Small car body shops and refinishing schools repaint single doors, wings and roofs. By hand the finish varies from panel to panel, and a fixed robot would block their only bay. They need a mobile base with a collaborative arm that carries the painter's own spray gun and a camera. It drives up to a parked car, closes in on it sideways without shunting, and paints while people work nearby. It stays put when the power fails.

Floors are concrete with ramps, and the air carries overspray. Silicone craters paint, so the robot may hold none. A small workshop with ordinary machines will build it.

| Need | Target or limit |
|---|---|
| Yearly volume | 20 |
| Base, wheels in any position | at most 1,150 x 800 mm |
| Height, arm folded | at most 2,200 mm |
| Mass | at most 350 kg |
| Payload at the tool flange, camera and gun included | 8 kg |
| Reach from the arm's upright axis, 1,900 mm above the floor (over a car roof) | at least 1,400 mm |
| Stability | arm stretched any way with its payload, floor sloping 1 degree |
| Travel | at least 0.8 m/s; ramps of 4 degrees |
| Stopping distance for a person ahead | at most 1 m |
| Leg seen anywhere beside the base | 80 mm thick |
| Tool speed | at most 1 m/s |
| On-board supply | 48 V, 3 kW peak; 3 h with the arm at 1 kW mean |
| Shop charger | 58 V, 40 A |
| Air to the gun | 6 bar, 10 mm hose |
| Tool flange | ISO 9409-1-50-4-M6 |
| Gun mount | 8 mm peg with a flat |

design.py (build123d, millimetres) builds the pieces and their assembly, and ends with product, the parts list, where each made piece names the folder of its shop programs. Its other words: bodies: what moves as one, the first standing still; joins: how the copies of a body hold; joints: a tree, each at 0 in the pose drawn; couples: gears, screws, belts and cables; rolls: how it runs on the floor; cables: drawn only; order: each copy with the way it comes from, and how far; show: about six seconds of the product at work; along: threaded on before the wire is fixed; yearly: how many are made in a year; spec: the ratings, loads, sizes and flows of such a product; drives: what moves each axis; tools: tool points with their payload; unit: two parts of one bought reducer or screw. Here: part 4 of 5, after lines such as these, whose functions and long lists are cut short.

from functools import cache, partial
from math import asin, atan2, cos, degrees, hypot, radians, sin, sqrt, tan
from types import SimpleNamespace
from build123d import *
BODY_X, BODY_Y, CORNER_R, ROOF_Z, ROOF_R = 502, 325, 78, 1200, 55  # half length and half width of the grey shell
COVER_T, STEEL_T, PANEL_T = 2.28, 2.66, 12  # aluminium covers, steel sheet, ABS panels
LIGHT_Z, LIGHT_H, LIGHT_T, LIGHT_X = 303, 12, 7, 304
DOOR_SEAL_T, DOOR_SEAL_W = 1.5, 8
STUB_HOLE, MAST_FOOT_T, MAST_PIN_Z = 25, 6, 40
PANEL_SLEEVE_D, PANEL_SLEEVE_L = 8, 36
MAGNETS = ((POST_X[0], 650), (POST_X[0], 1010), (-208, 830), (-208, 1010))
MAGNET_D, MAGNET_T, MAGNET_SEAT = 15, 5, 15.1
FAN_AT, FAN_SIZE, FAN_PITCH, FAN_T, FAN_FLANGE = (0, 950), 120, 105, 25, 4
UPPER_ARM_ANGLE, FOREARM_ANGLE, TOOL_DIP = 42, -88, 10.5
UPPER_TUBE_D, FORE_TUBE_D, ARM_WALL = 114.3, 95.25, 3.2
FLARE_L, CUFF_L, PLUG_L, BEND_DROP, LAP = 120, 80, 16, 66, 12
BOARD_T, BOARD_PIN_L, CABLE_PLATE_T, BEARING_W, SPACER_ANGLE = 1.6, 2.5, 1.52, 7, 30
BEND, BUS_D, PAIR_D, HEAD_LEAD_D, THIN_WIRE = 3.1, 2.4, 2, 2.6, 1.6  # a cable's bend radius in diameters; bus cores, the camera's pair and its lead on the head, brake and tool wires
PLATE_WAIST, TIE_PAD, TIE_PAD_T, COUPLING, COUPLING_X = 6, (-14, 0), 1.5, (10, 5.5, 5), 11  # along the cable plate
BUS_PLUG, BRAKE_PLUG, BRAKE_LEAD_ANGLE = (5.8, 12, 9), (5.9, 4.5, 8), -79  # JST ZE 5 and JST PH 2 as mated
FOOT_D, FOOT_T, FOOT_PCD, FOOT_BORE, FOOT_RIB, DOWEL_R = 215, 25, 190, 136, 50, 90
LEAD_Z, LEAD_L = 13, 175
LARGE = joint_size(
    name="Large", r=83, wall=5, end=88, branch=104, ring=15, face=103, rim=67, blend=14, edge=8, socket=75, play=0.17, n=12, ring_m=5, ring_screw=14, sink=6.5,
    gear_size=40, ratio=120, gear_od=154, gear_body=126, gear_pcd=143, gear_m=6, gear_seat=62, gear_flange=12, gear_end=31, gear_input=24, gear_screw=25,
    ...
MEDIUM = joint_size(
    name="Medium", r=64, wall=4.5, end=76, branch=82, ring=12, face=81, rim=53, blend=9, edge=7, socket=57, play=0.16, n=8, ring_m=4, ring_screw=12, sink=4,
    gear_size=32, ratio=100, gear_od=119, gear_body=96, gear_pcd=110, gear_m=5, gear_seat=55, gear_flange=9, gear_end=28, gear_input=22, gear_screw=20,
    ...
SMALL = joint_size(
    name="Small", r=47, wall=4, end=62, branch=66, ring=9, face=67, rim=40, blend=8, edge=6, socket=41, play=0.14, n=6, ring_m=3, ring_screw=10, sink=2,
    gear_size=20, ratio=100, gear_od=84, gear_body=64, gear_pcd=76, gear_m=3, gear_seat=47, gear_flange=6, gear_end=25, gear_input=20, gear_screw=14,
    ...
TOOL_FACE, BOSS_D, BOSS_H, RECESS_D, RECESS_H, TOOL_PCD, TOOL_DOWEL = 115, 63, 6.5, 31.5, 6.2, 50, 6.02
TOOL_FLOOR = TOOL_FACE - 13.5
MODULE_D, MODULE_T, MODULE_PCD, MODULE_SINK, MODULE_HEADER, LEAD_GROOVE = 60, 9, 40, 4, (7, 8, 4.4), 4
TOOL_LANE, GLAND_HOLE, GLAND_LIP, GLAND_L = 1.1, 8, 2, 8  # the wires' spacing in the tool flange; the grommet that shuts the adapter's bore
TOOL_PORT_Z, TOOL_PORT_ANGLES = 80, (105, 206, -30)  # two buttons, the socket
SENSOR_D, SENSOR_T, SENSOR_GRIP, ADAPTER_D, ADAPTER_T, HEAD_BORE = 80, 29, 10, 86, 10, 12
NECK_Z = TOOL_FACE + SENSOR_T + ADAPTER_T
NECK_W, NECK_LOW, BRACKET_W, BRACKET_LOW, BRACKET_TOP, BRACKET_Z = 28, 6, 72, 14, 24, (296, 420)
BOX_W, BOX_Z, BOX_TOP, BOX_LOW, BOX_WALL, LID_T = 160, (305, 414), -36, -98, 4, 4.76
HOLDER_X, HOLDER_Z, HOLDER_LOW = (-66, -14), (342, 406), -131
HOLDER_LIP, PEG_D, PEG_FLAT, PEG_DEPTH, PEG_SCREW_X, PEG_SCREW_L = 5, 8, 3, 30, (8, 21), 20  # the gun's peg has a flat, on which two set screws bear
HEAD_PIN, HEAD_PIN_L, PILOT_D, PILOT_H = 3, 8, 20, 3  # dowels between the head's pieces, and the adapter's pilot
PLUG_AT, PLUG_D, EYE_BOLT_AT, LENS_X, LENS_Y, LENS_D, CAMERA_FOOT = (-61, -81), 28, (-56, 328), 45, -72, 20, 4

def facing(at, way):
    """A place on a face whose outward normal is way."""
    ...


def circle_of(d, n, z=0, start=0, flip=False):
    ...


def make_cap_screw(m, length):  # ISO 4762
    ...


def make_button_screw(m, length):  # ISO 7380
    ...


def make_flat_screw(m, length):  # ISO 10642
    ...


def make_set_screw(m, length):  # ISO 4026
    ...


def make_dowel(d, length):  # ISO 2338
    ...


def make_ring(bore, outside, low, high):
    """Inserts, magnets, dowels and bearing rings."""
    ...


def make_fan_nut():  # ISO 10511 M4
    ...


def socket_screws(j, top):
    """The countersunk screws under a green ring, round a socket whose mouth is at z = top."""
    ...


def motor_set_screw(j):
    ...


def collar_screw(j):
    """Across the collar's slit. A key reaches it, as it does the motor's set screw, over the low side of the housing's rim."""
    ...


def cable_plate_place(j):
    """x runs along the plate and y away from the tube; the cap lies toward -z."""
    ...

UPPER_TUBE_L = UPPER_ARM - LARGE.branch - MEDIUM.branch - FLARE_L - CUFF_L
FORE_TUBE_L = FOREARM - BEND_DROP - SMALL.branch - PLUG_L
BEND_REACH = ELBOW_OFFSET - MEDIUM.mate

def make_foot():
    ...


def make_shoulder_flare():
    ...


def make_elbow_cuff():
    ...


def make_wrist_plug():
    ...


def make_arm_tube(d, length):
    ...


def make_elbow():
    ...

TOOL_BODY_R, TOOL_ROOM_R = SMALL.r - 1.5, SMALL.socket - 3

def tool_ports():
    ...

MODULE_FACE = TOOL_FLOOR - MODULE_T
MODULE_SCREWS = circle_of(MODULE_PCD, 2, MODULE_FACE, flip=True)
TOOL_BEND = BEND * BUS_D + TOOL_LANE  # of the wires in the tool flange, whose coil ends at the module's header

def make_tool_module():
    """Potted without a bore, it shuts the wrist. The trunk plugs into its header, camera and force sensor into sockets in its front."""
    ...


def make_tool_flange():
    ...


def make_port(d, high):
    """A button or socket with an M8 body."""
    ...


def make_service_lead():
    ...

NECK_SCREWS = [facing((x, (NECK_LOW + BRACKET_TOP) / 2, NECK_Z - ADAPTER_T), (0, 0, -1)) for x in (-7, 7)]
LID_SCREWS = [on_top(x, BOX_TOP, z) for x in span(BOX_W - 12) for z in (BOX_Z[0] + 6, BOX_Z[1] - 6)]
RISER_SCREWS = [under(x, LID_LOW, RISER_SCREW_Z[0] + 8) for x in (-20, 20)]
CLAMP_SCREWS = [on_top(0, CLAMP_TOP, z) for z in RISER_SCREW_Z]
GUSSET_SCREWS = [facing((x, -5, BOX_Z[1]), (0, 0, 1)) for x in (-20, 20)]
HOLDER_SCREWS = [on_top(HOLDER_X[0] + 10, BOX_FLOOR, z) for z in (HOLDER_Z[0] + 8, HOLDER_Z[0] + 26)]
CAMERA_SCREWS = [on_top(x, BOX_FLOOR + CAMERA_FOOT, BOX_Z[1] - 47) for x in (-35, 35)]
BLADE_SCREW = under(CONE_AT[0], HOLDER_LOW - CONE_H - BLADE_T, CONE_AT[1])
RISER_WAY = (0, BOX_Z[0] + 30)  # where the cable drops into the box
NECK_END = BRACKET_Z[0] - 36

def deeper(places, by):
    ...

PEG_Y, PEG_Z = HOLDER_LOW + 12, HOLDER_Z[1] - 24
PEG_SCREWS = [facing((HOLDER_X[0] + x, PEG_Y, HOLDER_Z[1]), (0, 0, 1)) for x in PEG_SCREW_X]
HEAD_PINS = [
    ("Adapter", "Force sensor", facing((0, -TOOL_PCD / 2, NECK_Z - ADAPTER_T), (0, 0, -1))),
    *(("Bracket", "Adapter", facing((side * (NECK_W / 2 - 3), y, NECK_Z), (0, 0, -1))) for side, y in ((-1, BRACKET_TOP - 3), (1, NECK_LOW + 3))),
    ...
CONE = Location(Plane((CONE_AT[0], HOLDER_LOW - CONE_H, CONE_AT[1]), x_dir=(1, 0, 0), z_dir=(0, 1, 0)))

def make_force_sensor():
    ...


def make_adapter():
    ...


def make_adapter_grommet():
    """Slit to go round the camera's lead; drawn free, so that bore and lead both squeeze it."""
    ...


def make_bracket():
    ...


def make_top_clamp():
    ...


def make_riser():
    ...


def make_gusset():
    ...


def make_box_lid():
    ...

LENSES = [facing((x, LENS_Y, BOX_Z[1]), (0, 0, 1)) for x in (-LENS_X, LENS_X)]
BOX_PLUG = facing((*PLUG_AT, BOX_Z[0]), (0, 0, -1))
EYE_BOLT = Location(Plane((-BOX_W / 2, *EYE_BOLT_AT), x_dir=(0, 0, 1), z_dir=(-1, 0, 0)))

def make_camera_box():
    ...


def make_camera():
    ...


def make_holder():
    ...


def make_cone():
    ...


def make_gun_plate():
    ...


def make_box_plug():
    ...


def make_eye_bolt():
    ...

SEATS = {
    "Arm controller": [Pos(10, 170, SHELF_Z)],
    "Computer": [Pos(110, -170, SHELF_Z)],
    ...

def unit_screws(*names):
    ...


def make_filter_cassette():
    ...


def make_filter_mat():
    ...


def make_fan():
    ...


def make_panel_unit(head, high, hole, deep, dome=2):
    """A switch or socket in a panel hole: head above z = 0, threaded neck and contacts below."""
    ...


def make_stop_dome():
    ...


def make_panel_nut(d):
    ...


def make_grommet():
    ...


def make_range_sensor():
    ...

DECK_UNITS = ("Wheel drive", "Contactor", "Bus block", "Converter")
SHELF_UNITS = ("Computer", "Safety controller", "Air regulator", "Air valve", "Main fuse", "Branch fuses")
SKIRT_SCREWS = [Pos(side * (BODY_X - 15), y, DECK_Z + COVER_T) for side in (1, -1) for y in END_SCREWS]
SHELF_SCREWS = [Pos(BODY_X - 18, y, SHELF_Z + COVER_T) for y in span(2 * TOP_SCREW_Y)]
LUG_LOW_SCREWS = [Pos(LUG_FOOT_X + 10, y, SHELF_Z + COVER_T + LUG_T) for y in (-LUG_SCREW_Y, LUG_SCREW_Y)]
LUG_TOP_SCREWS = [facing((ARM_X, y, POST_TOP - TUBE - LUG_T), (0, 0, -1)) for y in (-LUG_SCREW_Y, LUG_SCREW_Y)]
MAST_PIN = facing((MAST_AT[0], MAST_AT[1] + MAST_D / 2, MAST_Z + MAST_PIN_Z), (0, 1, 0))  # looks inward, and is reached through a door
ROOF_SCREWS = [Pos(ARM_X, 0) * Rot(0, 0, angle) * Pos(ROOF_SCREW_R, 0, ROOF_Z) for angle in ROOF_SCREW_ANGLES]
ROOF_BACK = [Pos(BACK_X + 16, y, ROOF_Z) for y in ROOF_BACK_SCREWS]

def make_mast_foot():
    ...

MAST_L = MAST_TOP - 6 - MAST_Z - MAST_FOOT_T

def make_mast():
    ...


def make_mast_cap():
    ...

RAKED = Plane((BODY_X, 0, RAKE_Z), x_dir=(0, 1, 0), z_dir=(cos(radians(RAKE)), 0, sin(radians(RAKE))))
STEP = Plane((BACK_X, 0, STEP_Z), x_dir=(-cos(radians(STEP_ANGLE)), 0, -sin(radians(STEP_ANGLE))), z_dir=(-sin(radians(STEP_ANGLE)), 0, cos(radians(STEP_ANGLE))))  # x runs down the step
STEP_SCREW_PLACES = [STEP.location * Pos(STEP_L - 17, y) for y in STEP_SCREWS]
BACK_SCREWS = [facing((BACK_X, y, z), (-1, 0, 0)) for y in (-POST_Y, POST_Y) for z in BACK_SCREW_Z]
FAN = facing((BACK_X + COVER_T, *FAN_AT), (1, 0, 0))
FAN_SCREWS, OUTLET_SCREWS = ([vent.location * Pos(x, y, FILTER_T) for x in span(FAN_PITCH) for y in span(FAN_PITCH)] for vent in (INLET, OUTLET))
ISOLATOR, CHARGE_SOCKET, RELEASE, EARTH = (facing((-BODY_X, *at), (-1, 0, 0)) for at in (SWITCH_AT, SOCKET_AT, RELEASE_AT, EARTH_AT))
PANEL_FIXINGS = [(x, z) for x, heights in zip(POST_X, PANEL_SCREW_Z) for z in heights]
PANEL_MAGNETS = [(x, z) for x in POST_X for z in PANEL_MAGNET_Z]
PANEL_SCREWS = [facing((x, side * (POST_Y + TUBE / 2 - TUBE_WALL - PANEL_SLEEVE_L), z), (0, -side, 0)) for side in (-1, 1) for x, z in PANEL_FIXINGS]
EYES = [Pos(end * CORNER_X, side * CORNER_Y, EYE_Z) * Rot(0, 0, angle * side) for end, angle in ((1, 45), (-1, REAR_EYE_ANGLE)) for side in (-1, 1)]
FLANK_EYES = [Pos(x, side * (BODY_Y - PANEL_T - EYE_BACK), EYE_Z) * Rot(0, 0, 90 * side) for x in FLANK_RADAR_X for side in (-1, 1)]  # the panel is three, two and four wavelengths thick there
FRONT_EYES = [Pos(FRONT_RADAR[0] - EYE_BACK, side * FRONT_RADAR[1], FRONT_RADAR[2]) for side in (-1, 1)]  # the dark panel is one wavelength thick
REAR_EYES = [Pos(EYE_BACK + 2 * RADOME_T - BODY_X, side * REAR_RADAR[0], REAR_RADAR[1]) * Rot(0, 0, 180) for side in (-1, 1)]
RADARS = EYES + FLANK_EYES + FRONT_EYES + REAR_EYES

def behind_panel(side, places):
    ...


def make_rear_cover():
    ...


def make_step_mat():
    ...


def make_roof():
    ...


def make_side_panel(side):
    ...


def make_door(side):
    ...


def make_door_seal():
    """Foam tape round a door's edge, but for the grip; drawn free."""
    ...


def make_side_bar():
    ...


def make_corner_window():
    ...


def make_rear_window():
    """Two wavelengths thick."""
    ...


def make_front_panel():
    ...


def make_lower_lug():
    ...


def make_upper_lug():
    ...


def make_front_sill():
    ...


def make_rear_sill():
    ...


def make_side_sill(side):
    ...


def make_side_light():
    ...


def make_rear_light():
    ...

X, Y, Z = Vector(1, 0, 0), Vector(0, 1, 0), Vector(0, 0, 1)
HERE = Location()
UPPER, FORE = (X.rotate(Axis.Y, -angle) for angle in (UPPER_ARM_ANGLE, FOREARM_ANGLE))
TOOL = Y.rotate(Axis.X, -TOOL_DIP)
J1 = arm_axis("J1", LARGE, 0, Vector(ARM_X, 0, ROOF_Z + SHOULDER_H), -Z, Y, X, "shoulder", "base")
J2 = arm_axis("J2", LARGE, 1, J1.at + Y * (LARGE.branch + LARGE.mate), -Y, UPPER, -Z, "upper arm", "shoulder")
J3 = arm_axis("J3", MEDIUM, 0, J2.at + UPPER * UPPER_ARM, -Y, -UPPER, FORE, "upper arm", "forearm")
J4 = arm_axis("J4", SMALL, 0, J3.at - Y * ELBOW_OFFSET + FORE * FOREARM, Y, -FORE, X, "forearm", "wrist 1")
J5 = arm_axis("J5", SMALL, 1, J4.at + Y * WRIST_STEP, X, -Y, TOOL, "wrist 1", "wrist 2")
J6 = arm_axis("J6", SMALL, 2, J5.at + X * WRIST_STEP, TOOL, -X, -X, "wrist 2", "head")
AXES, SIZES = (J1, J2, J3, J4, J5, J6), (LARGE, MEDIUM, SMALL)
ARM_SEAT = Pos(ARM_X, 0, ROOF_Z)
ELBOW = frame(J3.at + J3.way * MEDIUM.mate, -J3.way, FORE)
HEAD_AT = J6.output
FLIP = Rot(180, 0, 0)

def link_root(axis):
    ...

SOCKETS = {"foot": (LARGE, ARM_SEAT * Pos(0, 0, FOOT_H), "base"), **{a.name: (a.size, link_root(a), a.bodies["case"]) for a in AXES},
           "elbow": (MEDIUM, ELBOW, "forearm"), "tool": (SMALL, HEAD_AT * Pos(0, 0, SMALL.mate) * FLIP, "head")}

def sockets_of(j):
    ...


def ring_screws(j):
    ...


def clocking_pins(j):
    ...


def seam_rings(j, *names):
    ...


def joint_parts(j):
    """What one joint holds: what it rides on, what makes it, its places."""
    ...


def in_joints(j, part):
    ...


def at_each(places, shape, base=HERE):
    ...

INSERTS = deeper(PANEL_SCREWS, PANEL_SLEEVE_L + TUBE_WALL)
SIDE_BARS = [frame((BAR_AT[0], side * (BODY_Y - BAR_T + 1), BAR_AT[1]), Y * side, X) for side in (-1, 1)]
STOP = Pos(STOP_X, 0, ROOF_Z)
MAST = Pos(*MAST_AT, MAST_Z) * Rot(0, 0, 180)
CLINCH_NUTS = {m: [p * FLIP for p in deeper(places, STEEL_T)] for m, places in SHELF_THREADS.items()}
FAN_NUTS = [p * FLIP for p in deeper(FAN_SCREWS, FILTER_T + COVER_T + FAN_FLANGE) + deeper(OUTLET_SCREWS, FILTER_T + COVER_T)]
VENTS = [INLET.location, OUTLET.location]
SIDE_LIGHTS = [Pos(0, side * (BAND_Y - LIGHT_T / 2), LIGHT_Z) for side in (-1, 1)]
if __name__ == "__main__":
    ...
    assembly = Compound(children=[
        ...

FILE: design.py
        *at_each(EYES, make_corner_window()),  # Corner window
        *at_each(REAR_EYES, make_rear_window()),  # Rear window
        *at_each(RADARS, make_range_sensor()),  # Range sensor
        ISOLATOR * make_panel_unit(44, 12, 22, 60),  # Isolator-1
        CHARGE_SOCKET * make_panel_unit(46, 8, 32, 45),  # Charge socket-1
        CHARGE_SOCKET * make_panel_nut(32),  # Socket nut-1
        STOP * make_panel_unit(54, 14, 22, 50, 1),  # Stop button-1
        STOP * make_stop_dome(),  # Stop dome-1
        *at_each([ISOLATOR, STOP, RELEASE], make_panel_nut(22)),  # Switch nut
        facing((-BODY_X, 0, LIGHT_Z), -X) * make_grommet(),  # Grommet-1
        make_rear_cover(),  # Rear cover-1
        make_step_mat(),  # Step mat-1
        FAN * make_fan(),  # Fan-1
        *at_each(VENTS, make_filter_cassette()),  # Filter cassette
        *at_each(VENTS, make_filter_mat()),  # Filter mat
        *at_each(FAN_SCREWS + OUTLET_SCREWS, make_button_screw(4, 25)),  # Fan screw
        *at_each(FAN_NUTS, make_fan_nut()),  # Fan nut
        make_roof(),  # Roof-1
        *at_each(SKIRT_SCREWS + SHELF_SCREWS + STEP_SCREW_PLACES + ROOF_SCREWS + ROOF_BACK, make_button_screw(4, 8)),  # Cover screw
        *at_each(BACK_SCREWS, make_button_screw(5, 12)),  # Rear cover screw
        MAST * make_mast_foot(),  # Mast foot-1
        MAST * Pos(0, 0, MAST_FOOT_T) * make_mast(),  # Mast-1
        MAST_PIN * make_cap_screw(5, 12),  # Mast screw-1
        MAST * Pos(0, 0, MAST_FOOT_T + MAST_L) * make_mast_cap(),  # Mast cap-1
        RAKED.location * make_front_panel(),  # Front panel-1
        make_lower_lug(),  # Lower lug-1
        make_upper_lug(),  # Upper lug-1
        *at_each(LUG_LOW_SCREWS, make_cap_screw(4, 25)),  # Lower lug screw
        *at_each(LUG_TOP_SCREWS, make_cap_screw(5, 25)),  # Upper lug screw
        make_side_panel(-1),  # Right panel-1
        make_side_panel(1),  # Left panel-1
        *at_each(INSERTS, make_ring(5, 6, -8, 0)),  # Panel insert
        *at_each(PANEL_SCREWS, make_ring(5.3, PANEL_SLEEVE_D, -PANEL_SLEEVE_L, 0)),  # Panel sleeve
        *at_each(PANEL_SCREWS, make_cap_screw(5, 45)),  # Panel screw
        *at_each(SIDE_BARS, make_side_bar()),  # Side bar
        make_door(-1),  # Right door-1
        make_door(1),  # Left door-1
        *[Pos(0, side * (BODY_Y - PANEL_T + DOOR_SEAL_W / 2)) * make_door_seal() for side in (-1, 1)],  # Door seal
        *at_each(behind_panel(-1, MAGNETS) + behind_panel(1, MAGNETS), FLIP * make_ring(0, MAGNET_D, 0, MAGNET_T)),  # Door magnet
        *at_each(behind_panel(-1, PANEL_MAGNETS) + behind_panel(1, PANEL_MAGNETS), FLIP * make_ring(0, MAGNET_D, 0, MAGNET_T)),  # Panel magnet
        make_front_sill(),  # Front sill-1
        make_rear_sill(),  # Rear sill-1
        make_side_sill(-1),  # Right sill-1
        make_side_sill(1),  # Left sill-1
        make_rear_light(),  # Rear light-1
        *at_each(SIDE_LIGHTS, make_side_light()),  # Side light
        ARM_SEAT * make_foot(),  # Foot-1
        *at_each(circle_of(2 * DOWEL_R, 2, -12, 90), make_ring(0, 8, 0, 20), ARM_SEAT),  # Foot dowel
        *at_each(circle_of(FOOT_PCD, 4, FOOT_T, 45), make_cap_screw(10, 45), ARM_SEAT),  # Foot screw
        ARM_SEAT * facing((-FOOT_D / 2, 0, LEAD_Z), -X) * make_service_lead(),  # Service lead-1
        link_root(J2) * make_shoulder_flare(),  # Shoulder flare-1
        link_root(J2) * Pos(0, 0, FLARE_L) * make_arm_tube(UPPER_TUBE_D, UPPER_TUBE_L),  # Upper arm tube-1
        link_root(J3) * make_elbow_cuff(),  # Elbow cuff-1
        ELBOW * make_elbow(),  # Elbow-1
        link_root(J4) * Pos(0, 0, PLUG_L) * make_arm_tube(FORE_TUBE_D, FORE_TUBE_L),  # Forearm tube-1
        link_root(J4) * make_wrist_plug(),  # Wrist plug-1
        *seam_rings(LARGE, "foot"),  # Foot ring
        *seam_rings(LARGE, "J1", "J2"),  # Large seam ring
        *seam_rings(MEDIUM, *sockets_of(MEDIUM)),  # Medium seam ring
        *seam_rings(SMALL, *sockets_of(SMALL)),  # Small seam ring
        *ring_screws(LARGE),  # Large ring screw
        *clocking_pins(LARGE),  # Large clocking pin
        *ring_screws(MEDIUM),  # Medium ring screw
        *clocking_pins(MEDIUM),  # Medium clocking pin
        *ring_screws(SMALL),  # Small ring screw
        *clocking_pins(SMALL),  # Small clocking pin
        *in_joints(LARGE, "housing"),  # Large housing
        *in_joints(LARGE, "cap"),  # Large cap
        *in_joints(LARGE, "cap gasket"),  # Large cap gasket
        *in_joints(LARGE, "cap screw"),  # Large cap screw
        *in_joints(LARGE, "motor housing"),  # Large motor housing
        *in_joints(LARGE, "stator"),  # Large stator
        *in_joints(LARGE, "rotor"),  # Large rotor
        *in_joints(LARGE, "rotor shaft"),  # Large rotor shaft
        *in_joints(LARGE, "rotor screw"),  # Large rotor screw
        *in_joints(LARGE, "bearing outer ring"),  # Large bearing outer ring
        *in_joints(LARGE, "bearing inner ring"),  # Large bearing inner ring
        *in_joints(LARGE, "wave washer"),  # Large wave washer
        *in_joints(LARGE, "reducer"),  # Large reducer
        *in_joints(LARGE, "reducer output"),  # Large reducer output
        *in_joints(LARGE, "wave generator"),  # Large wave generator
        *in_joints(LARGE, "reducer screw"),  # Large reducer screw
        *in_joints(LARGE, "output seal"),  # Large output seal
        *in_joints(LARGE, "output flange"),  # Large output flange
        *in_joints(LARGE, "output screw"),  # Large output screw
        *in_joints(LARGE, "centre tube"),  # Large centre tube
        *in_joints(LARGE, "brake"),  # Large brake
        *in_joints(LARGE, "brake disc"),  # Large brake disc
        *in_joints(LARGE, "brake screw"),  # Large brake screw
        *in_joints(LARGE, "motor encoder ring"),  # Large motor encoder ring
        *in_joints(LARGE, "output encoder ring"),  # Large output encoder ring
        *in_joints(LARGE, "read head"),  # Large read head
        *in_joints(LARGE, "drive board"),  # Large drive board
        *in_joints(LARGE, "tube bush"),  # Large tube bush
        *in_joints(LARGE, "board spacer"),  # Large board spacer
        *in_joints(LARGE, "plate spacer"),  # Large plate spacer
        *in_joints(LARGE, "cable plate"),  # Large cable plate
        *in_joints(LARGE, "tie pad"),  # Large tie pad
        *in_joints(LARGE, "camera coupling"),  # Large camera coupling
        *in_joints(LARGE, "plate screw"),  # Large plate screw
        *in_joints(LARGE, "motor set screw"),  # Large motor set screw
        *in_joints(LARGE, "collar screw"),  # Large collar screw
        *in_joints(LARGE, "tube grommet"),  # Large tube grommet
        *in_joints(LARGE, "heat bridge"),  # Large heat bridge
        *in_joints(LARGE, "bridge screw"),  # Large bridge screw
        *in_joints(LARGE, "thermal pad"),  # Large thermal pad
        *in_joints(LARGE, "board screw"),  # Large board screw
        *in_joints(LARGE, "phase terminal"),  # Large phase terminal
        *in_joints(LARGE, "phase lug"),  # Large phase lug
        *in_joints(LARGE, "phase screw"),  # Large phase screw
        *in_joints(LARGE, "tube plug"),  # Large tube plug
        *in_joints(LARGE, "branch plug"),  # Large branch plug
        *in_joints(LARGE, "bus plug"),  # Large bus plug
        *in_joints(LARGE, "brake plug"),  # Large brake plug
        *in_joints(MEDIUM, "housing"),  # Medium housing
        *in_joints(MEDIUM, "cap"),  # Medium cap
        *in_joints(MEDIUM, "cap gasket"),  # Medium cap gasket
        *in_joints(MEDIUM, "cap screw"),  # Medium cap screw
        *in_joints(MEDIUM, "motor housing"),  # Medium motor housing
        *in_joints(MEDIUM, "stator"),  # Medium stator
        *in_joints(MEDIUM, "rotor"),  # Medium rotor
        *in_joints(MEDIUM, "rotor shaft"),  # Medium rotor shaft
        *in_joints(MEDIUM, "rotor screw"),  # Medium rotor screw
        *in_joints(MEDIUM, "bearing outer ring"),  # Medium bearing outer ring
        *in_joints(MEDIUM, "bearing inner ring"),  # Medium bearing inner ring
        *in_joints(MEDIUM, "wave washer"),  # Medium wave washer
        *in_joints(MEDIUM, "reducer"),  # Medium reducer
        *in_joints(MEDIUM, "reducer output"),  # Medium reducer output
        *in_joints(MEDIUM, "wave generator"),  # Medium wave generator
        *in_joints(MEDIUM, "reducer screw"),  # Medium reducer screw
        *in_joints(MEDIUM, "output seal"),  # Medium output seal
        *in_joints(MEDIUM, "output flange"),  # Medium output flange
        *in_joints(MEDIUM, "output screw"),  # Medium output screw
        *in_joints(MEDIUM, "centre tube"),  # Medium centre tube
        *in_joints(MEDIUM, "brake"),  # Medium brake
        *in_joints(MEDIUM, "brake disc"),  # Medium brake disc
        *in_joints(MEDIUM, "brake screw"),  # Medium brake screw
        *in_joints(MEDIUM, "motor encoder ring"),  # Medium motor encoder ring
        *in_joints(MEDIUM, "output encoder ring"),  # Medium output encoder ring
        *in_joints(MEDIUM, "read head"),  # Medium read head
        *in_joints(MEDIUM, "drive board"),  # Medium drive board
        *in_joints(MEDIUM, "tube bush"),  # Medium tube bush
        *in_joints(MEDIUM, "board spacer"),  # Medium board spacer
        *in_joints(MEDIUM, "plate spacer"),  # Medium plate spacer
        *in_joints(MEDIUM, "cable plate"),  # Medium cable plate
        *in_joints(MEDIUM, "tie pad"),  # Medium tie pad
        *in_joints(MEDIUM, "camera coupling"),  # Medium camera coupling
        *in_joints(MEDIUM, "plate screw"),  # Medium plate screw
        *in_joints(MEDIUM, "motor set screw"),  # Medium motor set screw
        *in_joints(MEDIUM, "collar screw"),  # Medium collar screw
        *in_joints(MEDIUM, "tube grommet"),  # Medium tube grommet
        *in_joints(MEDIUM, "heat bridge"),  # Medium heat bridge
        *in_joints(MEDIUM, "bridge screw"),  # Medium bridge screw
        *in_joints(MEDIUM, "thermal pad"),  # Medium thermal pad
        *in_joints(MEDIUM, "board screw"),  # Medium board screw
        *in_joints(MEDIUM, "phase terminal"),  # Medium phase terminal
        *in_joints(MEDIUM, "phase lug"),  # Medium phase lug
        *in_joints(MEDIUM, "phase screw"),  # Medium phase screw
        *in_joints(MEDIUM, "tube plug"),  # Medium tube plug
        *in_joints(MEDIUM, "branch plug"),  # Medium branch plug
        *in_joints(MEDIUM, "bus plug"),  # Medium bus plug
        *in_joints(MEDIUM, "brake plug"),  # Medium brake plug
        *in_joints(SMALL, "housing"),  # Small housing
        *in_joints(SMALL, "cap"),  # Small cap
        *in_joints(SMALL, "cap gasket"),  # Small cap gasket
        *in_joints(SMALL, "cap screw"),  # Small cap screw
        *in_joints(SMALL, "motor housing"),  # Small motor housing
        *in_joints(SMALL, "stator"),  # Small stator
        *in_joints(SMALL, "rotor"),  # Small rotor
        *in_joints(SMALL, "rotor shaft"),  # Small rotor shaft
        *in_joints(SMALL, "rotor screw"),  # Small rotor screw
        *in_joints(SMALL, "bearing outer ring"),  # Small bearing outer ring
        *in_joints(SMALL, "bearing inner ring"),  # Small bearing inner ring
        *in_joints(SMALL, "wave washer"),  # Small wave washer
        *in_joints(SMALL, "reducer"),  # Small reducer
        *in_joints(SMALL, "reducer output"),  # Small reducer output
        *in_joints(SMALL, "wave generator"),  # Small wave generator
        *in_joints(SMALL, "reducer screw"),  # Small reducer screw
        *in_joints(SMALL, "output seal"),  # Small output seal
        *in_joints(SMALL, "output flange"),  # Small output flange
        *in_joints(SMALL, "output screw"),  # Small output screw
        *in_joints(SMALL, "centre tube"),  # Small centre tube
        *in_joints(SMALL, "brake"),  # Small brake
        *in_joints(SMALL, "brake disc"),  # Small brake disc
        *in_joints(SMALL, "brake screw"),  # Small brake screw
        *in_joints(SMALL, "motor encoder ring"),  # Small motor encoder ring
        *in_joints(SMALL, "output encoder ring"),  # Small output encoder ring
        *in_joints(SMALL, "read head"),  # Small read head
        *in_joints(SMALL, "drive board"),  # Small drive board
        *in_joints(SMALL, "tube bush"),  # Small tube bush
        *in_joints(SMALL, "board spacer"),  # Small board spacer
        *in_joints(SMALL, "plate spacer"),  # Small plate spacer
        *in_joints(SMALL, "cable plate"),  # Small cable plate
        *in_joints(SMALL, "tie pad"),  # Small tie pad
        *in_joints(SMALL, "camera coupling"),  # Small camera coupling
        *in_joints(SMALL, "plate screw"),  # Small plate screw
        *in_joints(SMALL, "motor set screw"),  # Small motor set screw
        *in_joints(SMALL, "collar screw"),  # Small collar screw
        *in_joints(SMALL, "tube grommet"),  # Small tube grommet
        *in_joints(SMALL, "heat bridge"),  # Small heat bridge
        *in_joints(SMALL, "bridge screw"),  # Small bridge screw
        *in_joints(SMALL, "thermal pad"),  # Small thermal pad
        *in_joints(SMALL, "phase terminal"),  # Small phase terminal
        *in_joints(SMALL, "phase lug"),  # Small phase lug
        *in_joints(SMALL, "phase screw"),  # Small phase screw
        *in_joints(SMALL, "tube plug"),  # Small tube plug
        *in_joints(SMALL, "branch plug"),  # Small branch plug
        *in_joints(SMALL, "bus plug"),  # Small bus plug
        *in_joints(SMALL, "brake plug"),  # Small brake plug
        HEAD_AT * make_tool_flange(),  # Tool flange-1
        HEAD_AT * make_tool_module(),  # Tool module-1
        *at_each(deeper(MODULE_SCREWS, MODULE_SINK), make_cap_screw(3, 10), HEAD_AT),  # Module screw
        *at_each(tool_ports()[:2], make_port(12, 5), HEAD_AT),  # Tool button
        *at_each(tool_ports()[2:], make_port(11, 9), HEAD_AT),  # Tool socket
        HEAD_AT * Pos(0, TOOL_PCD / 2, TOOL_FACE - 6) * make_ring(0, 6, 0, 12),  # Tool dowel-1
        HEAD_AT * make_force_sensor(),  # Force sensor-1
        *at_each(circle_of(TOOL_PCD, 4, TOOL_FACE + SENSOR_GRIP, 45), make_cap_screw(6, 16), HEAD_AT),  # Sensor screw
        HEAD_AT * make_adapter(),  # Adapter-1
        HEAD_AT * make_adapter_grommet(),  # Adapter grommet-1
        *at_each(circle_of(SENSOR_D - 14, 4, NECK_Z - 5), make_cap_screw(5, 12), HEAD_AT),  # Adapter screw
        HEAD_AT * make_bracket(),  # Bracket-1
        *at_each(deeper(NECK_SCREWS, 6.2) + RISER_SCREWS, make_cap_screw(6, 16), HEAD_AT),  # Head screw
        HEAD_AT * make_top_clamp(),  # Top clamp-1
        *at_each(deeper(CLAMP_SCREWS, 7), make_cap_screw(6, 45), HEAD_AT),  # Clamp screw
        HEAD_AT * make_riser(),  # Riser-1
        HEAD_AT * make_gusset(),  # Gusset-1
        *at_each(GUSSET_SCREWS, make_cap_screw(4, 16), HEAD_AT),  # Gusset screw
        HEAD_AT * make_box_lid(),  # Box lid-1
        *at_each(LID_SCREWS, make_flat_screw(4, 12), HEAD_AT),  # Lid screw
        HEAD_AT * make_camera_box(),  # Camera box-1
        HEAD_AT * make_camera(),  # Camera-1
        *at_each(CAMERA_SCREWS, make_cap_screw(4, 8), HEAD_AT),  # Camera screw
        *at_each(LENSES, make_ring(0, LENS_D - 0.1, -3, 0), HEAD_AT),  # Camera glass
        HEAD_AT * BOX_PLUG * make_box_plug(),  # Box plug-1
        HEAD_AT * EYE_BOLT * make_eye_bolt(),  # Hose eye-1
        HEAD_AT * make_holder(),  # Gun holder-1
        *at_each(HOLDER_SCREWS, make_cap_screw(5, 16), HEAD_AT),  # Holder screw
        *at_each(deeper(PEG_SCREWS, HOLDER_Z[1] - PEG_Z - PEG_FLAT - PEG_SCREW_L), make_set_screw(6, PEG_SCREW_L), HEAD_AT),  # Gun screw
        *at_each(deeper([pin for _, _, pin in HEAD_PINS], HEAD_PIN_L / 2), make_dowel(HEAD_PIN, HEAD_PIN_L), HEAD_AT),  # Head dowel
        HEAD_AT * CONE * make_cone(),  # Cone-1
        HEAD_AT * make_gun_plate(),  # Gun plate-1
        HEAD_AT * BLADE_SCREW * make_flat_screw(6, 35),  # Plate screw-1
    ])


# ================================================================ copies by name
def some(piece, count, first=0):
    return [f"{piece}-{first + k + 1}" for k in range(count)]


def of_joint(a, *parts):
    counts = {part: len(joint_parts(a.size)[part][2]) for part in parts}
    return [copy for part, count in counts.items() for copy in some(f"{a.size.name} {part}", count, a.index * count)]


def riding(a, rides):
    return of_joint(a, *(part for part, row in joint_parts(a.size).items() if row[0] == rides))

def screws_of(socket):
    j = SOCKETS[socket][0]
    return some(f"{j.name} ring screw", j.n, sockets_of(j).index(socket) * j.n)


def pin_of(socket):
    j = SOCKETS[socket][0]
    return f"{j.name} clocking pin-{sockets_of(j).index(socket) + 1}"


def ring_of(socket):
    j = SOCKETS[socket][0]
    return "Foot ring-1" if socket == "foot" else f"{j.name} seam ring-{sockets_of(j).index(socket) + (j is not LARGE)}"


FLANGE_SOCKET = {"J1": "foot", "J2": "J1", "J3": "elbow", "J4": "J5", "J5": "J6", "J6": "tool"}  # where each joint's output flange goes in
SPIGOTS = {**{FLANGE_SOCKET[a.name]: of_joint(a, "output flange")[0] for a in AXES}, "J2": "Shoulder flare-1", "J3": "Elbow cuff-1", "J4": "Wrist plug-1"}
SOLDERED = ("phase terminal", "tube plug", "branch plug", "bus plug", "brake plug")
WHEELS = ("front right", "front left", "rear right", "rear left")
PER_WHEEL = {"Steering head screw": 6, "Kingpin bearing outer ring": 2, "Kingpin bearing inner ring": 2, "Kingpin screw": 4, "Servo screw": 4, "Hub screw": 4}


def of_wheel(k, *pieces):
    return [copy for piece in pieces for copy in some(piece, PER_WHEEL.get(piece, 1), k * PER_WHEEL.get(piece, 1))]


SHELF_NUTS = some("Shelf nut", len(CLINCH_NUTS[4])) + some("Controller nut", len(CLINCH_NUTS[5]))
FLANK_RADARS, FRONT_RADARS, REAR_RADARS = ([f"Range sensor-{RADARS.index(eye) + 1}" for eye in eyes] for eyes in (FLANK_EYES, FRONT_EYES, REAR_EYES))
HEAD_COUNTS = {"Tool flange": 1, "Tool module": 1, "Module screw": 2, "Tool button": 2, "Tool socket": 1, "Tool dowel": 1, "Force sensor": 1, "Sensor screw": 4, "Adapter": 1, "Adapter grommet": 1, "Adapter screw": 4, "Bracket": 1, "Head screw": 4, "Top clamp": 1,
               "Clamp screw": 2, "Riser": 1, "Gusset": 1, "Gusset screw": 2, "Box lid": 1, "Lid screw": 4, "Camera box": 1, "Camera": 1, "Camera screw": 2, "Camera glass": 2, "Box plug": 1, "Hose eye": 1,
               "Gun holder": 1, "Holder screw": 2, "Gun screw": 2, "Head dowel": len(HEAD_PINS), "Cone": 1, "Gun plate": 1, "Plate screw": 1}
BODIES = {"base": ["Deck-1"], "shoulder": [], "upper arm": ["Shoulder flare-1", "Upper arm tube-1", "Elbow cuff-1"], "forearm": ["Elbow-1", "Forearm tube-1", "Wrist plug-1"], "wrist 1": [], "wrist 2": [],
          "head": [copy for piece, count in HEAD_COUNTS.items() for copy in some(piece, count)]}
for axis in AXES:
    for rides, body in axis.bodies.items():
        BODIES.setdefault(body, []).extend(riding(axis, rides))
for socket, (_, _, body) in SOCKETS.items():
    BODIES[body] += [*screws_of(socket), ring_of(socket), pin_of(socket)]
for k, wheel in enumerate(WHEELS):
    BODIES[f"{wheel} leg"] = of_wheel(k, "Wheel leg", "Kingpin", "Kingpin screw", "Kingpin bearing inner ring", "Kingpin nut", "Steering servo output", "Hub motor stator", "Hub screw")
    BODIES[f"{wheel} rim"] = of_wheel(k, "Hub motor rim", "Tyre")

# The frame is MIG welded. The links are TIG welded, with the seams ground flush; only then are their spigots, sockets and holes cut, both ends in one fixture, so that J2, J3 and J4 are parallel.
# Motors and centre tubes are bonded with retaining compound; the encoder rings come off by their screws, and free board, brake and flange.
# Every screw of the arm, the head and the wheel modules has thread locker, every spigot of the arm and the tool module flange sealant, and the cap screws a sealing patch under the head
# Silicone craters paint: no seal, pad, grease, adhesive or cable holds any. The seam rings are green EPDM, and the gaskets closed-cell EPDM foam
# The joints' screws are class 12.9. The kingpin's nut sets its taper bearings without play, and locks itself
JOINS = [
    *([copy, "Deck-1", "weld"] for copy in ["Battery tray-1", "Side skirt-1", *some("End skirt", 2), *some("Front post", 2), *some("Rear post", 2), *some("Hatch post", 4), *some("Hatch lug", 2)]),
    *([post, "Battery tray-1", "weld"] for post in some("Hatch post", 2)),
    *([strip, "Battery tray-1", "glue"] for strip in some("Glide strip", 2) + some("Guide strip", 2)),
    *([grommet, "Deck-1", "press"] for grommet in some("Deck grommet", 3)),
    *([post, other, "weld"] for k, name in enumerate(("Front post", "Rear post")) for post in some(name, 2) for other in (f"Shelf bearer-{k + 1}", f"Cross tube-{k + 1}")),
    *([rail, other, "weld"] for rail in some("Top rail", 2) for other in (*some("Cross tube", 2), "Arm plate-1")),
    ["Apron-1", "Arm plate-1", "weld"],
    ["Outrigger-1", "Shelf bearer-2", "weld"], ["Mast foot-1", "Outrigger-1", "weld"],
    *([nut, "Shelf-1", "press"] for nut in SHELF_NUTS),
    *([nut, holder, how] for nuts, how, holders in (("Cover nut", "press", ("Rear surround-1", "Rear cover-1")), ("Rivet nut", "crimp", (*some("Rear post", 2), "Cross tube-1", *some("Shelf bearer", 2)))) for k, holder in enumerate(holders) for nut in some(nuts, 2, 2 * k)),
    *([guard, "Shelf-1", "glue"] for guard in some("Edge guard", 2)),
    *([tube, end, "weld"] for tube, ends in (("Upper arm tube-1", ("Shoulder flare-1", "Elbow cuff-1")), ("Forearm tube-1", ("Elbow-1", "Wrist plug-1"))) for end in ends),
    *([*of_joint(a, first), *of_joint(a, second), how] for a in AXES for first, second, how in (
        ("stator", "motor housing", "glue"), ("rotor", "rotor shaft", "glue"), ("bearing inner ring", "rotor shaft", "press"), ("tie pad", "cable plate", "glue"), ("camera coupling", "cable plate", "glue"),
        ("centre tube", "output flange", "glue"), ("tube grommet", "centre tube", "press"), ("output seal", "housing", "press"), ("cap gasket", "cap", "glue"), ("thermal pad", "heat bridge", "glue"))),
    *([part, *of_joint(a, "drive board"), "solder"] for a in AXES for part in of_joint(a, "read head", *SOLDERED)),
    *([pin_of(socket), spigot, "press"] for socket, spigot in SPIGOTS.items()),
    *([f"Head dowel-{k + 1}", f"{tight}-1", "press"] for k, (tight, _, _) in enumerate(HEAD_PINS)),
    *([cup, f"Steering head-{k + 1}", "press"] for k in range(4) for cup in of_wheel(k, "Kingpin bearing outer ring", "Kingpin seal")),
    *([insert, f"{side} panel-1", "press"] for k, side in enumerate(("Right", "Left")) for insert in some("Panel insert", 3, 3 * k)),
    *([magnet, other, how] for k, side in enumerate(("Right", "Left")) for piece in ("Door", "Panel") for n, magnet in enumerate(some(f"{piece} magnet", 4, 4 * k))
      for other, how in ((f"{side} {piece.lower()}-1", "glue"), (f"{'Front' if n < 2 else 'Rear'} post-{k + 1}", "magnet"))),
    ["Side bar-1", "Right panel-1", "glue"], ["Side bar-2", "Left panel-1", "glue"], ["Lower lug-1", "Front panel-1", "glue"], ["Upper lug-1", "Front panel-1", "glue"],
    *([f"Corner window-{k + 1}", other, "glue"] for k in range(4) for other in ("Front surround-1" if k < 2 else "Rear surround-1", f"Range sensor-{k + 1}")),
    *([radar, f"{side} panel-1", "glue"] for k, side in enumerate(("Right", "Left")) for radar in FLANK_RADARS[k::2]),
    *([radar, "Lower lug-1", "glue"] for radar in FRONT_RADARS),
    *([f"Rear window-{k + 1}", other, "glue"] for k in range(2) for other in ("Rear surround-1", REAR_RADARS[k])),
    ["Door seal-1", "Right door-1", "glue"], ["Door seal-2", "Left door-1", "glue"],
    *([f"{end} sill-1", f"{end} surround-1", "glue"] for end in ("Front", "Rear")),
    *([f"{side} sill-1", f"{side} panel-1", "glue"] for side in ("Right", "Left")),
    *(join for k, side in enumerate(("Right", "Left"), 1) for join in (
        [f"Pillar foot-{k}", f"{side} pillar-1", "weld"], [f"Pillar stay-{k}", f"{side} pillar-1", "weld"], [f"Rivet nut-{10 + k}", f"Front post-{k}", "crimp"],
        [f"Pillar tape-{k}", f"{side} pillar-1", "glue"], [f"Pillar tape-{k}", f"{side} panel-1", "glue"])),
    ["Rear light-1", "Rear sill-1", "glue"], ["Side light-1", "Right sill-1", "glue"], ["Side light-2", "Left sill-1", "glue"],
    ["Step mat-1", "Rear cover-1", "glue"], ["Mast cap-1", "Mast-1", "glue"], ["Grommet-1", "Rear surround-1", "press"],
    *([glass, "Camera box-1", "glue"] for glass in some("Camera glass", 2)),
    *([dowel, "Arm plate-1", "press"] for dowel in some("Foot dowel", 2)),
    ["Tool dowel-1", "Force sensor-1", "press"], ["Adapter grommet-1", "Adapter-1", "press"],
]


# ================================================================ order of assembly
def put(copies, way=None, travel=40, **more):
    step = {"put": [copies] if isinstance(copies, str) else copies, **more}
    return step if way is None else {**step, "from": tuple(way), "travel": travel}


def slid(copies, *moves):
    return {**put(copies), "path": [tuple(move) for move in moves]}


def group(name, *steps):
    return {"group": name, "steps": list(steps)}


def normal(place):
    return Plane(place).z_dir


def joint_steps(a):
    out, parts = a.way, lambda *names: of_joint(a, *names)
    motor_key, output_key = (normal(a.case * screw(a.size)) for screw in (motor_set_screw, collar_screw))
    return [
        group(f"{a.name} stator", put(parts("motor housing")), put(parts("wave washer"), out, 110), put(parts("stator"), out, 110)),
        group(f"{a.name} gear", put(parts("reducer", "reducer output", "wave generator")), put(parts("rotor shaft"), -out), put(parts("rotor screw"), -out, 100), put(parts("rotor"), -out, 100),
              put(parts("bearing outer ring", "bearing inner ring"), -out, 60)),
        group(f"{a.name} board", put(parts("drive board")), put(parts("read head")[0], out), put([parts("read head")[1], *parts(*SOLDERED)], -out), put(parts("tube bush"), -out)),
        group(f"{a.name} flange", put(parts("output flange")), put(parts("centre tube"), -out), pin_step(FLANGE_SOCKET[a.name])),
        group(f"{a.name} plate", put(parts("cable plate")), put(parts("tie pad", "camera coupling"), -out)),
        group(a.name, put(parts("housing")), put(f"@{a.name} stator", out, 150), put(f"@{a.name} gear", out, 170), put(parts("reducer screw"), out), put(parts("output seal"), out),
              put(parts("brake", "brake disc"), -out, 80), put(parts("brake screw"), -out, 80), put(parts("motor encoder ring"), -out, 60), put(parts("motor set screw"), motor_key, 80),
              put(parts("heat bridge"), -out, 80), put(parts("bridge screw"), -out, 80), put(parts("thermal pad"), -out, 60), put(parts("board spacer"), -out, 80),
              put(f"@{a.name} board", -out, 60), put(parts("plate spacer", *["board screw"] * bool(a.size.clamp_at)), -out, 60), put(f"@{a.name} flange", out, 200), put(parts("output screw"), out),
              put(parts("output encoder ring"), -out, 60), put(parts("collar screw"), output_key, 80), put(parts("tube grommet"), -out),
              put(parts("phase lug"), -out), put(parts("phase screw"), -out), put(f"@{a.name} plate", -out), put(parts("plate screw"), -out))]


def pin_step(socket):
    return put(pin_of(socket), Plane(SOCKETS[socket][1]).x_dir, 20)


def dowel_steps(piece):
    return [put(f"Head dowel-{k + 1}", normal(HEAD_AT * pin), 20) for k, (tight, _, pin) in enumerate(HEAD_PINS) if tight == piece]


def socket_steps(socket):
    j, mouth, _ = SOCKETS[socket]  # the ring is a closed band that is stretched over the screws
    return [*(put(screw, normal(mouth * p), 20) for screw, p in zip(screws_of(socket), socket_screws(j, 0))), put(ring_of(socket), in_place="opened")]


def wheel_steps(k):
    inward, parts = Y if k % 2 == 0 else -Y, lambda *names: of_wheel(k, *names)
    low, high = zip(parts("Kingpin bearing outer ring"), parts("Kingpin bearing inner ring"))
    return [
        group(f"head {k + 1}", put(parts("Steering head")), put(list(low), -Z), put(parts("Kingpin seal"), -Z), put(list(high), Z, 60)),
        group(f"leg {k + 1}", put(parts("Wheel leg")), put(parts("Kingpin"), Z), put(parts("Kingpin screw"), -Z), put(parts("Hub motor stator", "Hub motor rim", "Tyre"), -inward, 140), put(parts("Hub screw"), inward)),
        put(f"@head {k + 1}", Z, 100), put(parts("Steering head screw"), -Z), put(f"@leg {k + 1}", -Z, 260), put(parts("Kingpin nut"), Z, 60),
        put(parts("Steering servo", "Steering servo output"), Z, 50), put(parts("Servo screw"), Z, 150)]


def eye_steps(*corners):
    return [put(f"{piece}-{k + 1}", -Plane(EYES[k]).x_dir, 30) for k in corners for piece in ("Corner window", "Range sensor")]


DECK_SCREWS = len(unit_screws(*DECK_UNITS))
HEAD_UP = Z.rotate(Axis.X, -TOOL_DIP)
COVER_SCREWS = iter(some("Cover screw", 16))
FRONT_FOOT, REAR_FOOT, FRONT_TOP, ON_STEP, ON_ROOF = ([next(COVER_SCREWS) for _ in range(count)] for count in (3, 3, 2, 2, 6))
ORDER = [
    put("Deck-1"), put("Battery tray-1", -Z), put("Side skirt-1", -Y, 60), put("End skirt-1", X, 120), put("End skirt-2", -X, 120),
    put(some("Hatch post", 4) + some("Hatch lug", 2), -Z, 180), put(some("Front post", 2) + some("Rear post", 2), Z), put("Shelf bearer-1", X, 60), put("Shelf bearer-2", -X, 60), put("Outrigger-1", -X),
    put("Mast foot-1", Z, 60), put(some("Cross tube", 2), Z, 60), put(some("Top rail", 2), Z),
    group("arm plate", put("Arm plate-1"), put("Apron-1", -Z)), put("@arm plate", Z, 80), put(some("Foot dowel", 2), Z),
    put(some("Rivet nut", 4), -X), put(some("Rivet nut", 2, 4), -Z), put(some("Rivet nut", 4, 6), Z), put(some("Rivet nut", 2, 10), X), put(some("Deck grommet", 3), Z),
    slid(["Battery dock-1", *some("Dock contact", 3)], -Z * 10, Y * 750), put(some("Dock screw", 2), Z), slid(some("Glide strip", 2), Z * 10, Y * 700), slid("Guide strip-1", X * 10, Y * 700), slid("Guide strip-2", -X * 10, Y * 700),
    put("Battery-1", Y, 640), put(some("Battery screw", 4), Y), put("Battery hatch-1", Y, 60), put(some("Hatch screw", 6), Y),
    *(step for k in range(4) for step in wheel_steps(k)),
    put([copy for name in DECK_UNITS for copy in some(name, len(SEATS[name]))], Z, 100), put(some("Unit screw", DECK_SCREWS), Z, 100),
    group("shelf", put("Shelf-1"), put(SHELF_NUTS, -Z), put(some("Edge guard", 2), Z), put([f"{name}-1" for name in (*SHELF_UNITS, "Arm controller")], Z, 100),
          put(some("Unit screw", len(unit_screws(*SHELF_UNITS)), DECK_SCREWS), Z), put(some("Controller screw", 4), Z)),
    slid("@shelf", Z * 15, X * 800), slid(some("Shelf screw", 4), Z * 400, X * 800),
    group("front", put("Front surround-1"), put("Front sill-1", X, 120), *eye_steps(0, 1)),
    put("@front", X, 120), put(FRONT_FOOT, Z, 320), put(FRONT_TOP, Z),
    group("rear", put("Rear surround-1"), put(some("Cover nut", 2), -STEP.z_dir), *eye_steps(2, 3), put(some("Rear window", 2), X), put(REAR_RADARS, X),
          put(["Isolator-1", "Charge socket-1", "Release button-1", "Earth terminal-1", *some("Air coupling", 2)], -X, 80),
          put(["Switch nut-1", "Switch nut-3", "Socket nut-1", "Grommet-1", *some("Coupling nut", 3)], X, 80), put("Rear sill-1", -X, 120), put("Rear light-1", -X, 120),
          put(["Filter cassette-2", "Filter mat-2"], -X), put(some("Fan screw", 4, 4), -X), put(some("Fan nut", 4, 4), X)),
    put("@rear", -X, 120), put(REAR_FOOT, Z, 320),
    *(step for k, (side, out) in enumerate((("Right", -Y), ("Left", Y))) for step in (
        group(f"{side} pillar", put(f"{side} pillar-1"), put([f"Pillar foot-{k + 1}", f"Pillar stay-{k + 1}"], -out - X, 60)),
        group(f"{side} panel", put(f"{side} panel-1"), put([*some("Panel insert", 3, 3 * k), *some("Panel magnet", 4, 4 * k), *FLANK_RADARS[k::2]], -out),
              put([f"Side bar-{k + 1}", f"{side} sill-1", f"Pillar tape-{k + 1}"], out, 100), put(f"Side light-{k + 1}", out), slid(f"@{side} pillar", out * 3, X * 200)),
        slid(f"@{side} panel", Z * 3, out * 150), put(some("Pillar screw", 2, 2 * k), Z), put(f"Stay screw-{k + 1}", X),
        *(slid(screw, -out * 60, X * (-300 - x), Z * 700) for piece in ("Panel sleeve", "Panel screw") for screw, (x, _) in zip(some(piece, 3, 3 * k), PANEL_FIXINGS)))),
    group("back", put("Rear cover-1"), put(some("Cover nut", 2, 2), -Z), put("Step mat-1", STEP.z_dir), put("Fan-1", X), put(["Filter cassette-1", "Filter mat-1"], -X),
          *(put(nut, Y if p.position.Y > FAN_AT[0] else -Y, 20) for nut, p in zip(some("Fan nut", 4), FAN_NUTS)), put(some("Fan screw", 4), -X)),
    slid("@back", Z * 45, -X * 300), put(some("Rear cover screw", 4), -X), put(ON_STEP, STEP.z_dir),
    put("Mast-1", Z, 100), slid("Mast screw-1", Y * 200, X * 190, Z * 350, -Y * 600), put("Mast cap-1", Z),
    group("roof", put("Roof-1"), put(["Stop button-1", "Stop dome-1"], Z, 60), put("Switch nut-2", -Z, 60)), put("@roof", Z, 80), put(ON_ROOF, Z),
    group("face", put("Front panel-1"), put(["Lower lug-1", "Upper lug-1"], -X), slid(FRONT_RADARS, Z * 4, -X * 100)), put("@face", X, 200),
    slid(some("Lower lug screw", 2), Z * 100, -X * 230, -Y * 600), slid(some("Upper lug screw", 2), -Z * 80, -X * 100, -Y * 600),
    put("Foot-1", Z), put(some("Foot screw", 4), Z, 70), put("Service lead-1", -X),
    *(step for a in AXES for step in joint_steps(a)),
    group("upper arm", put("Upper arm tube-1"), put("Shoulder flare-1", -UPPER), put("Elbow cuff-1", UPPER), pin_step("J2"), pin_step("J3")),
    group("forearm", put("Forearm tube-1"), put("Elbow-1", -FORE), put("Wrist plug-1", FORE), pin_step("J4")),
    put("@J1", Z), *socket_steps("foot"), put("@J2", Y), *socket_steps("J1"), put("@upper arm", UPPER), *socket_steps("J2"), put("@J3", UPPER), *socket_steps("J3"),
    put("@forearm", -Y), *socket_steps("elbow"), put("@J4", FORE), *socket_steps("J4"), put("@J5", Y), *socket_steps("J5"), put("@J6", X), *socket_steps("J6"),
    group("tool flange", put("Tool flange-1"), put("Tool module-1", -TOOL, 60), put(some("Module screw", 2), -TOOL, 60)), put("@tool flange", TOOL), *socket_steps("tool"), *(put(port, normal(HEAD_AT * p), 20) for port, p in zip([*some("Tool button", 2), "Tool socket-1"], tool_ports())),
    *(step for a in AXES for step in (
        group(f"{a.name} cap", put(of_joint(a, "cap")), put(of_joint(a, "cap gasket"), a.way)), put(f"@{a.name} cap", -a.way, 60), put(of_joint(a, "cap screw"), -a.way, 60))),
    group("sensor", put("Force sensor-1"), put("Tool dowel-1", -TOOL)), put("@sensor", TOOL), put(some("Sensor screw", 4), TOOL),
    group("bracket", put("Bracket-1"), *dowel_steps("Bracket"), put("Adapter-1", -TOOL), put(some("Head screw", 2), -TOOL), *dowel_steps("Adapter"), put("Adapter grommet-1", -TOOL)),
    put("@bracket", TOOL), put(some("Adapter screw", 4), TOOL),
    group("holder", put("Gun holder-1"), *dowel_steps("Gun holder"), put(some("Gun screw", 2), TOOL)), group("cone", put("Cone-1"), *dowel_steps("Cone")),
    group("box", put("Camera box-1"), put(some("Camera glass", 2), TOOL), put("Box plug-1", -TOOL), put("Hose eye-1", X), put("@holder", -HEAD_UP), put(some("Holder screw", 2), HEAD_UP, 80),
          put("@cone", -HEAD_UP), put("Gun plate-1", -HEAD_UP), put("Plate screw-1", -HEAD_UP), put("Camera-1", HEAD_UP, 70), put(some("Camera screw", 2), HEAD_UP, 70),
          put("@riser", HEAD_UP), put(some("Lid screw", 4), HEAD_UP)),
    put("@box", -HEAD_UP), put("Top clamp-1", HEAD_UP), put(some("Clamp screw", 2), HEAD_UP, 60),
    *(step for k, (side, out) in enumerate((("Right", -Y), ("Left", Y))) for step in (
        group(f"{side} door", put(f"{side} door-1"), put([*some("Door magnet", 4, 4 * k), f"Door seal-{k + 1}"], -out)), put(f"@{side} door", out))),
]
ORDER.insert(0, group("riser", put("Riser-1"), *dowel_steps("Riser"), put("Box lid-1", -HEAD_UP), put(some("Head screw", 2, 2), -HEAD_UP), put("Gusset-1", TOOL), put(some("Gusset screw", 2), TOOL)))


# ================================================================ cables
class Curve(list):
    """Points that a cable runs smoothly through, in place of corners."""


def run(d, finish, *stretches):
    """A cable along straight stretches (body, place, corners), bent at a little over three diameters."""
    through = []
    for body, place, corners in stretches:
        points = [(place * Pos(*corner)).position for corner in corners]
        ways = [(b - a).normalized() for a, b in zip(points, points[1:])]
        marks = [(points[0], ways[0])]
        for point, before, after in zip(points[1:], ways, ways[1:]):
            back = BEND * d * tan(radians(before.get_angle(after)) / 2)
            marks += [(point, (before + after).normalized())] if isinstance(corners, Curve) else [(point - before * back, before), (point + after * back, after)]
        for point, way in marks[1:] if isinstance(corners, Curve) else [*marks, (points[-1], ways[-1])]:  # a curve's ends are those of its neighbours
            if not through or (point - Vector(through[-1][1])).length > 0.5:
                through.append([body, tuple(point), tuple(way)])
    return {"d": d, "finish": finish, "through": through}


RED, BLUE, JET, YELLOW = "red plastic", "blue plastic", "black plastic", "yellow plastic"
LANES = {"plus": (-1, -1), "minus": (1, -1), "bus": (-1, 1), "camera": (1, 1)}  # the four cables of the arm lie two by two


def lane(j, core):
    return tuple(way * j.lane for way in LANES[core])


def winding(centre, radii, angles, inset):
    """Points of an arc or a flat spiral, inset from its middle line."""
    steps = round(abs(angles[1] - angles[0]) / 30)
    spots = [(radii[0] + (radii[1] - radii[0]) * k / steps - inset, radians(angles[0] + (angles[1] - angles[0]) * k / steps)) for k in range(steps + 1)]
    return [(centre[0] + r * cos(angle), centre[1] + r * sin(angle)) for r, angle in spots]


def lead_in(bend, shift, v):
    """Turns a cable that leaves a centre tube along x onto a coil about (shift, 0). Gives its points, and the coil's first radius and angle."""
    angle = degrees(atan2(bend, bend - shift))
    return winding((bend, bend), (bend, bend), (-90, angle), v)[:-1], bend + hypot(bend - shift, bend), angle


def flat_coil(j, core):
    """Nearly two turns of slack in a housing's branch, from the neighbour's centre tube to the way along the motor. They wind and unwind as the neighbour turns."""
    (u, v), (level, shift), bend = lane(j, core), j.coil_at, BEND * j.wire + j.lane
    start, inner, first = lead_in(bend, shift, v)
    outer = inner + (4 * j.lane + 0.2) * (700 - first) / 360
    last = 720 - degrees(asin(bend / (outer + bend)))
    end = (shift + sqrt((outer + bend) ** 2 - bend**2), -bend)
    points = start + winding((shift, 0), (inner, outer), (first, last), v) + winding(end, (bend, bend), (last - 540, 90), -v)[1:]
    return Curve((j.rim_way + u + (level - j.rim_way) * min(1, (len(points) - 1 - k) / 7), y, -x) for k, (x, y) in enumerate(points))


def tall_coil(a, core, half, bend, last, rise):
    """Two turns of slack or more before the output flange of J1 or J6, up to the angle last. half: the cables' spacing off their middle."""
    (u, v), face, body = (way * half for way in LANES[core]), a.size.mate + a.size.ring, a.bodies["output"]
    (start, r, first), level = lead_in(bend, 0, v), face + 0.5 + bend - u
    turns = winding((0, 0), (r, r), (first, last), v)
    coil = Curve([*((x, y, level) for x, y in start), *((x, y, level + rise * k / (len(turns) - 1)) for k, (x, y) in enumerate(turns))])
    return [(body, a.output, [(u, v, face), (u, v, level), coil[0]]), (body, a.output, coil)]


def from_coupling(j, side):
    """The camera's pair out of its coupling on the cable plate, toward the tube (-1) or the branch (1)."""
    end, high = COUPLING_X + side * COUPLING[0] / 2, j.board_back - j.loop - j.cable_plate + CABLE_PLATE_T
    turn = end + side * (BEND * PAIR_D + 0.4)
    corners = [(end, 0, -3.2), (turn, 0, -3.2), *[(turn, -j.spacer_pcd / 4, high)] * (side > 0)]
    return [tuple((cable_plate_place(j) * Pos(*corner)).position) for corner in corners]


def from_plug(j, side, core, d):
    """Out of a plug on the tube's (-1) or the branch's side (1) of a drive board, and up to the level under the cap."""
    top = j.board_back - j.loop
    if core == "bus":
        x, y = side * j.bus_at[0], j.bus_at[1]
        return [(x, y, j.board_back - BUS_PLUG[2]), (x, y, top)]
    kind, r = j.branch_plug if side > 0 else j.tube_plug, BEND * d
    x, y, z = side * j.plug_at[0] + kind.plus * kind.pitch / 2 * (1 if core == "plus" else -1), j.plug_at[1] - kind.length, j.board_back - kind.height / 2
    lean = sqrt(max(0, (2 * r) ** 2 - (z - top) ** 2))
    return [(x, y, z), (x, y - r, z), (x + lean, y - r, top)]


def via_tube(a, core, d, to=None):
    """From a drive board over the cable plate into the centre tube, and out of the output flange, in line with the point to."""
    j, (u, v) = a.size, lane(a.size, core)
    top = j.board_back - j.loop
    start = from_coupling(j, -1) if core == "camera" else from_plug(j, -1, core, d)
    x, y, _ = (a.output.inverse() * Pos(to)).position if to else (u, v, 0)
    return [(a.bodies["case"], a.case, [*start, (u, v, top), (u, v, j.tube_end + 12)]), (a.bodies["output"], a.output, [(x, y, j.end - 10), (x, y, j.mate + j.ring)])]


def via_branch(a, core, d, coiled=False):
    """From a drive board round its rim, along the motor, and out of the side branch."""
    j, (u, v) = a.size, lane(a.size, core)
    top, x, mouth = j.board_back - j.loop, j.rim_way + u, (j.branch - j.ring - 1, v, -u)
    start = [*(from_coupling(j, 1) if core == "camera" else from_plug(j, 1, core, d)), (x, v, top)]
    coil = coiled and Curve(flat_coil(j, core)[::-1])
    ways = [[*start, coil[0]], coil, [coil[-1], (coil[-1][0], v, -u), mouth]] if coiled else [[*start, (x, v, -u), mouth]]
    return [(a.bodies["case"], a.case, way) for way in ways]


def backward(stretches):
    return [(body, place, type(corners)(corners[::-1])) for body, place, corners in stretches[::-1]]


def last_point(stretches):
    _, place, corners = stretches[-1]
    return (place * Pos(*corners[-1])).position


def branch_to_tube(first, second, core, d):
    """Out of one joint's branch, and into the centre tube of the joint that is flanged to it."""
    out = via_branch(first, core, d, coiled=True)
    return [*out, *backward(via_tube(second, core, d, last_point(out)))]


def arm_ways(core, sizes):
    """The seven leads of one cable: from the cabinet to J1, from joint to joint, and from J6 to the tool module. J3's twist runs out along the forearm; the other joints have a coil."""
    (u, v), (s, t), bend = lane(LARGE, core), lane(MEDIUM, core), BEND * LARGE.wire + LARGE.lane
    source = terminal("Computer", 40, 55) if core == "camera" else terminal("Arm controller", 140 + 2 * u, -70 + 2 * v)
    foot = tall_coil(J1, core, LARGE.lane, bend, 900, 28)
    end = last_point(foot)
    corner = end + Y * (bend + u)
    rise = [source, (*source[:2], 930), (corner.X, corner.Y, 1030), tuple(corner), tuple(end)]
    elbow = [(s, t, -MEDIUM.ring - 6), (s, t, -0.55 * BEND_REACH), (0.5 * BEND_DROP, t, s - BEND_REACH), (2 * BEND_DROP, t, s - BEND_REACH)]
    tool = tall_coil(J6, core, TOOL_LANE, TOOL_BEND, 765, MODULE_FACE - MODULE_HEADER[2] / 2 - SMALL.mate - SMALL.ring - 0.5 - TOOL_BEND)
    tip = last_point(tool)
    plug = ("head", HERE, [tuple(tip), tuple(tip + Plane(HEAD_AT * Rot(0, 0, 45)).y_dir * 0.4)])
    inlet = lambda coil: (coil[0][1] * Pos(*coil[0][2][0])).position
    return [[("base", HERE, rise), *backward(foot), *backward(via_tube(J1, core, sizes[0], inlet(foot)))],
            branch_to_tube(J1, J2, core, sizes[1]),
            [*via_branch(J2, core, sizes[2]), *backward(via_branch(J3, core, sizes[2]))],
            [*via_tube(J3, core, sizes[3], (ELBOW * Pos(*elbow[0])).position), ("forearm", ELBOW, elbow), *backward(via_branch(J4, core, sizes[3]))],
            backward(branch_to_tube(J5, J4, core, sizes[4])), backward(branch_to_tube(J6, J5, core, sizes[5])), [*via_tube(J6, core, sizes[6], inlet(tool)), *tool, plug]]


def trunk(core, finish):
    """The plugged leads of one cable, from the cabinet over all six joints to the tool module."""
    sizes = {"bus": [BUS_D] * 7, "camera": [PAIR_D] * 7}.get(core, [*(a.size.wire for a in AXES), THIN_WIRE])
    return [run(d, finish, *way) for d, way in zip(sizes, arm_ways(core, sizes))]


def camera_lead():
    """From its socket in the tool module through the adapter's grommet and along the bracket."""
    low, high = NECK_LOW + LEAD_GROOVE / 2, BRACKET_LOW + LEAD_GROOVE / 2
    head = [(0, 0, TOOL_FLOOR), (0, 0, NECK_Z + 3), (0, low, NECK_Z + 22), (0, low, NECK_END - 12), (0, high, NECK_END + 4), (0, high, RISER_WAY[1] - 2), (0, LENS_Y, RISER_WAY[1] - 2), (0, LENS_Y, BOX_Z[1] - 38)]
    return run(HEAD_LEAD_D, "grey plastic", ("head", HEAD_AT, head))


def tool_leads():
    """From the tool module to both poles of each button, to the socket and to the force sensor."""
    r = MODULE_D / 2 - 3
    ports = [(angle, y, 1.5, finish) for angle in TOOL_PORT_ANGLES[:2] for y, finish in ((-1, RED), (1, JET))] + [(TOOL_PORT_ANGLES[2], 0, 2, JET)]
    return [*(run(d, finish, ("head", HEAD_AT * Rot(0, 0, angle), [(r, y, MODULE_FACE), (r, y, TOOL_PORT_Z), (TOOL_BODY_R - 10, y, TOOL_PORT_Z)])) for angle, y, d, finish in ports),
            run(2, JET, ("head", HEAD_AT, [(0, 1 - HEAD_BORE / 2, TOOL_FLOOR), (0, 1 - HEAD_BORE / 2, TOOL_FACE + SENSOR_GRIP)]))]
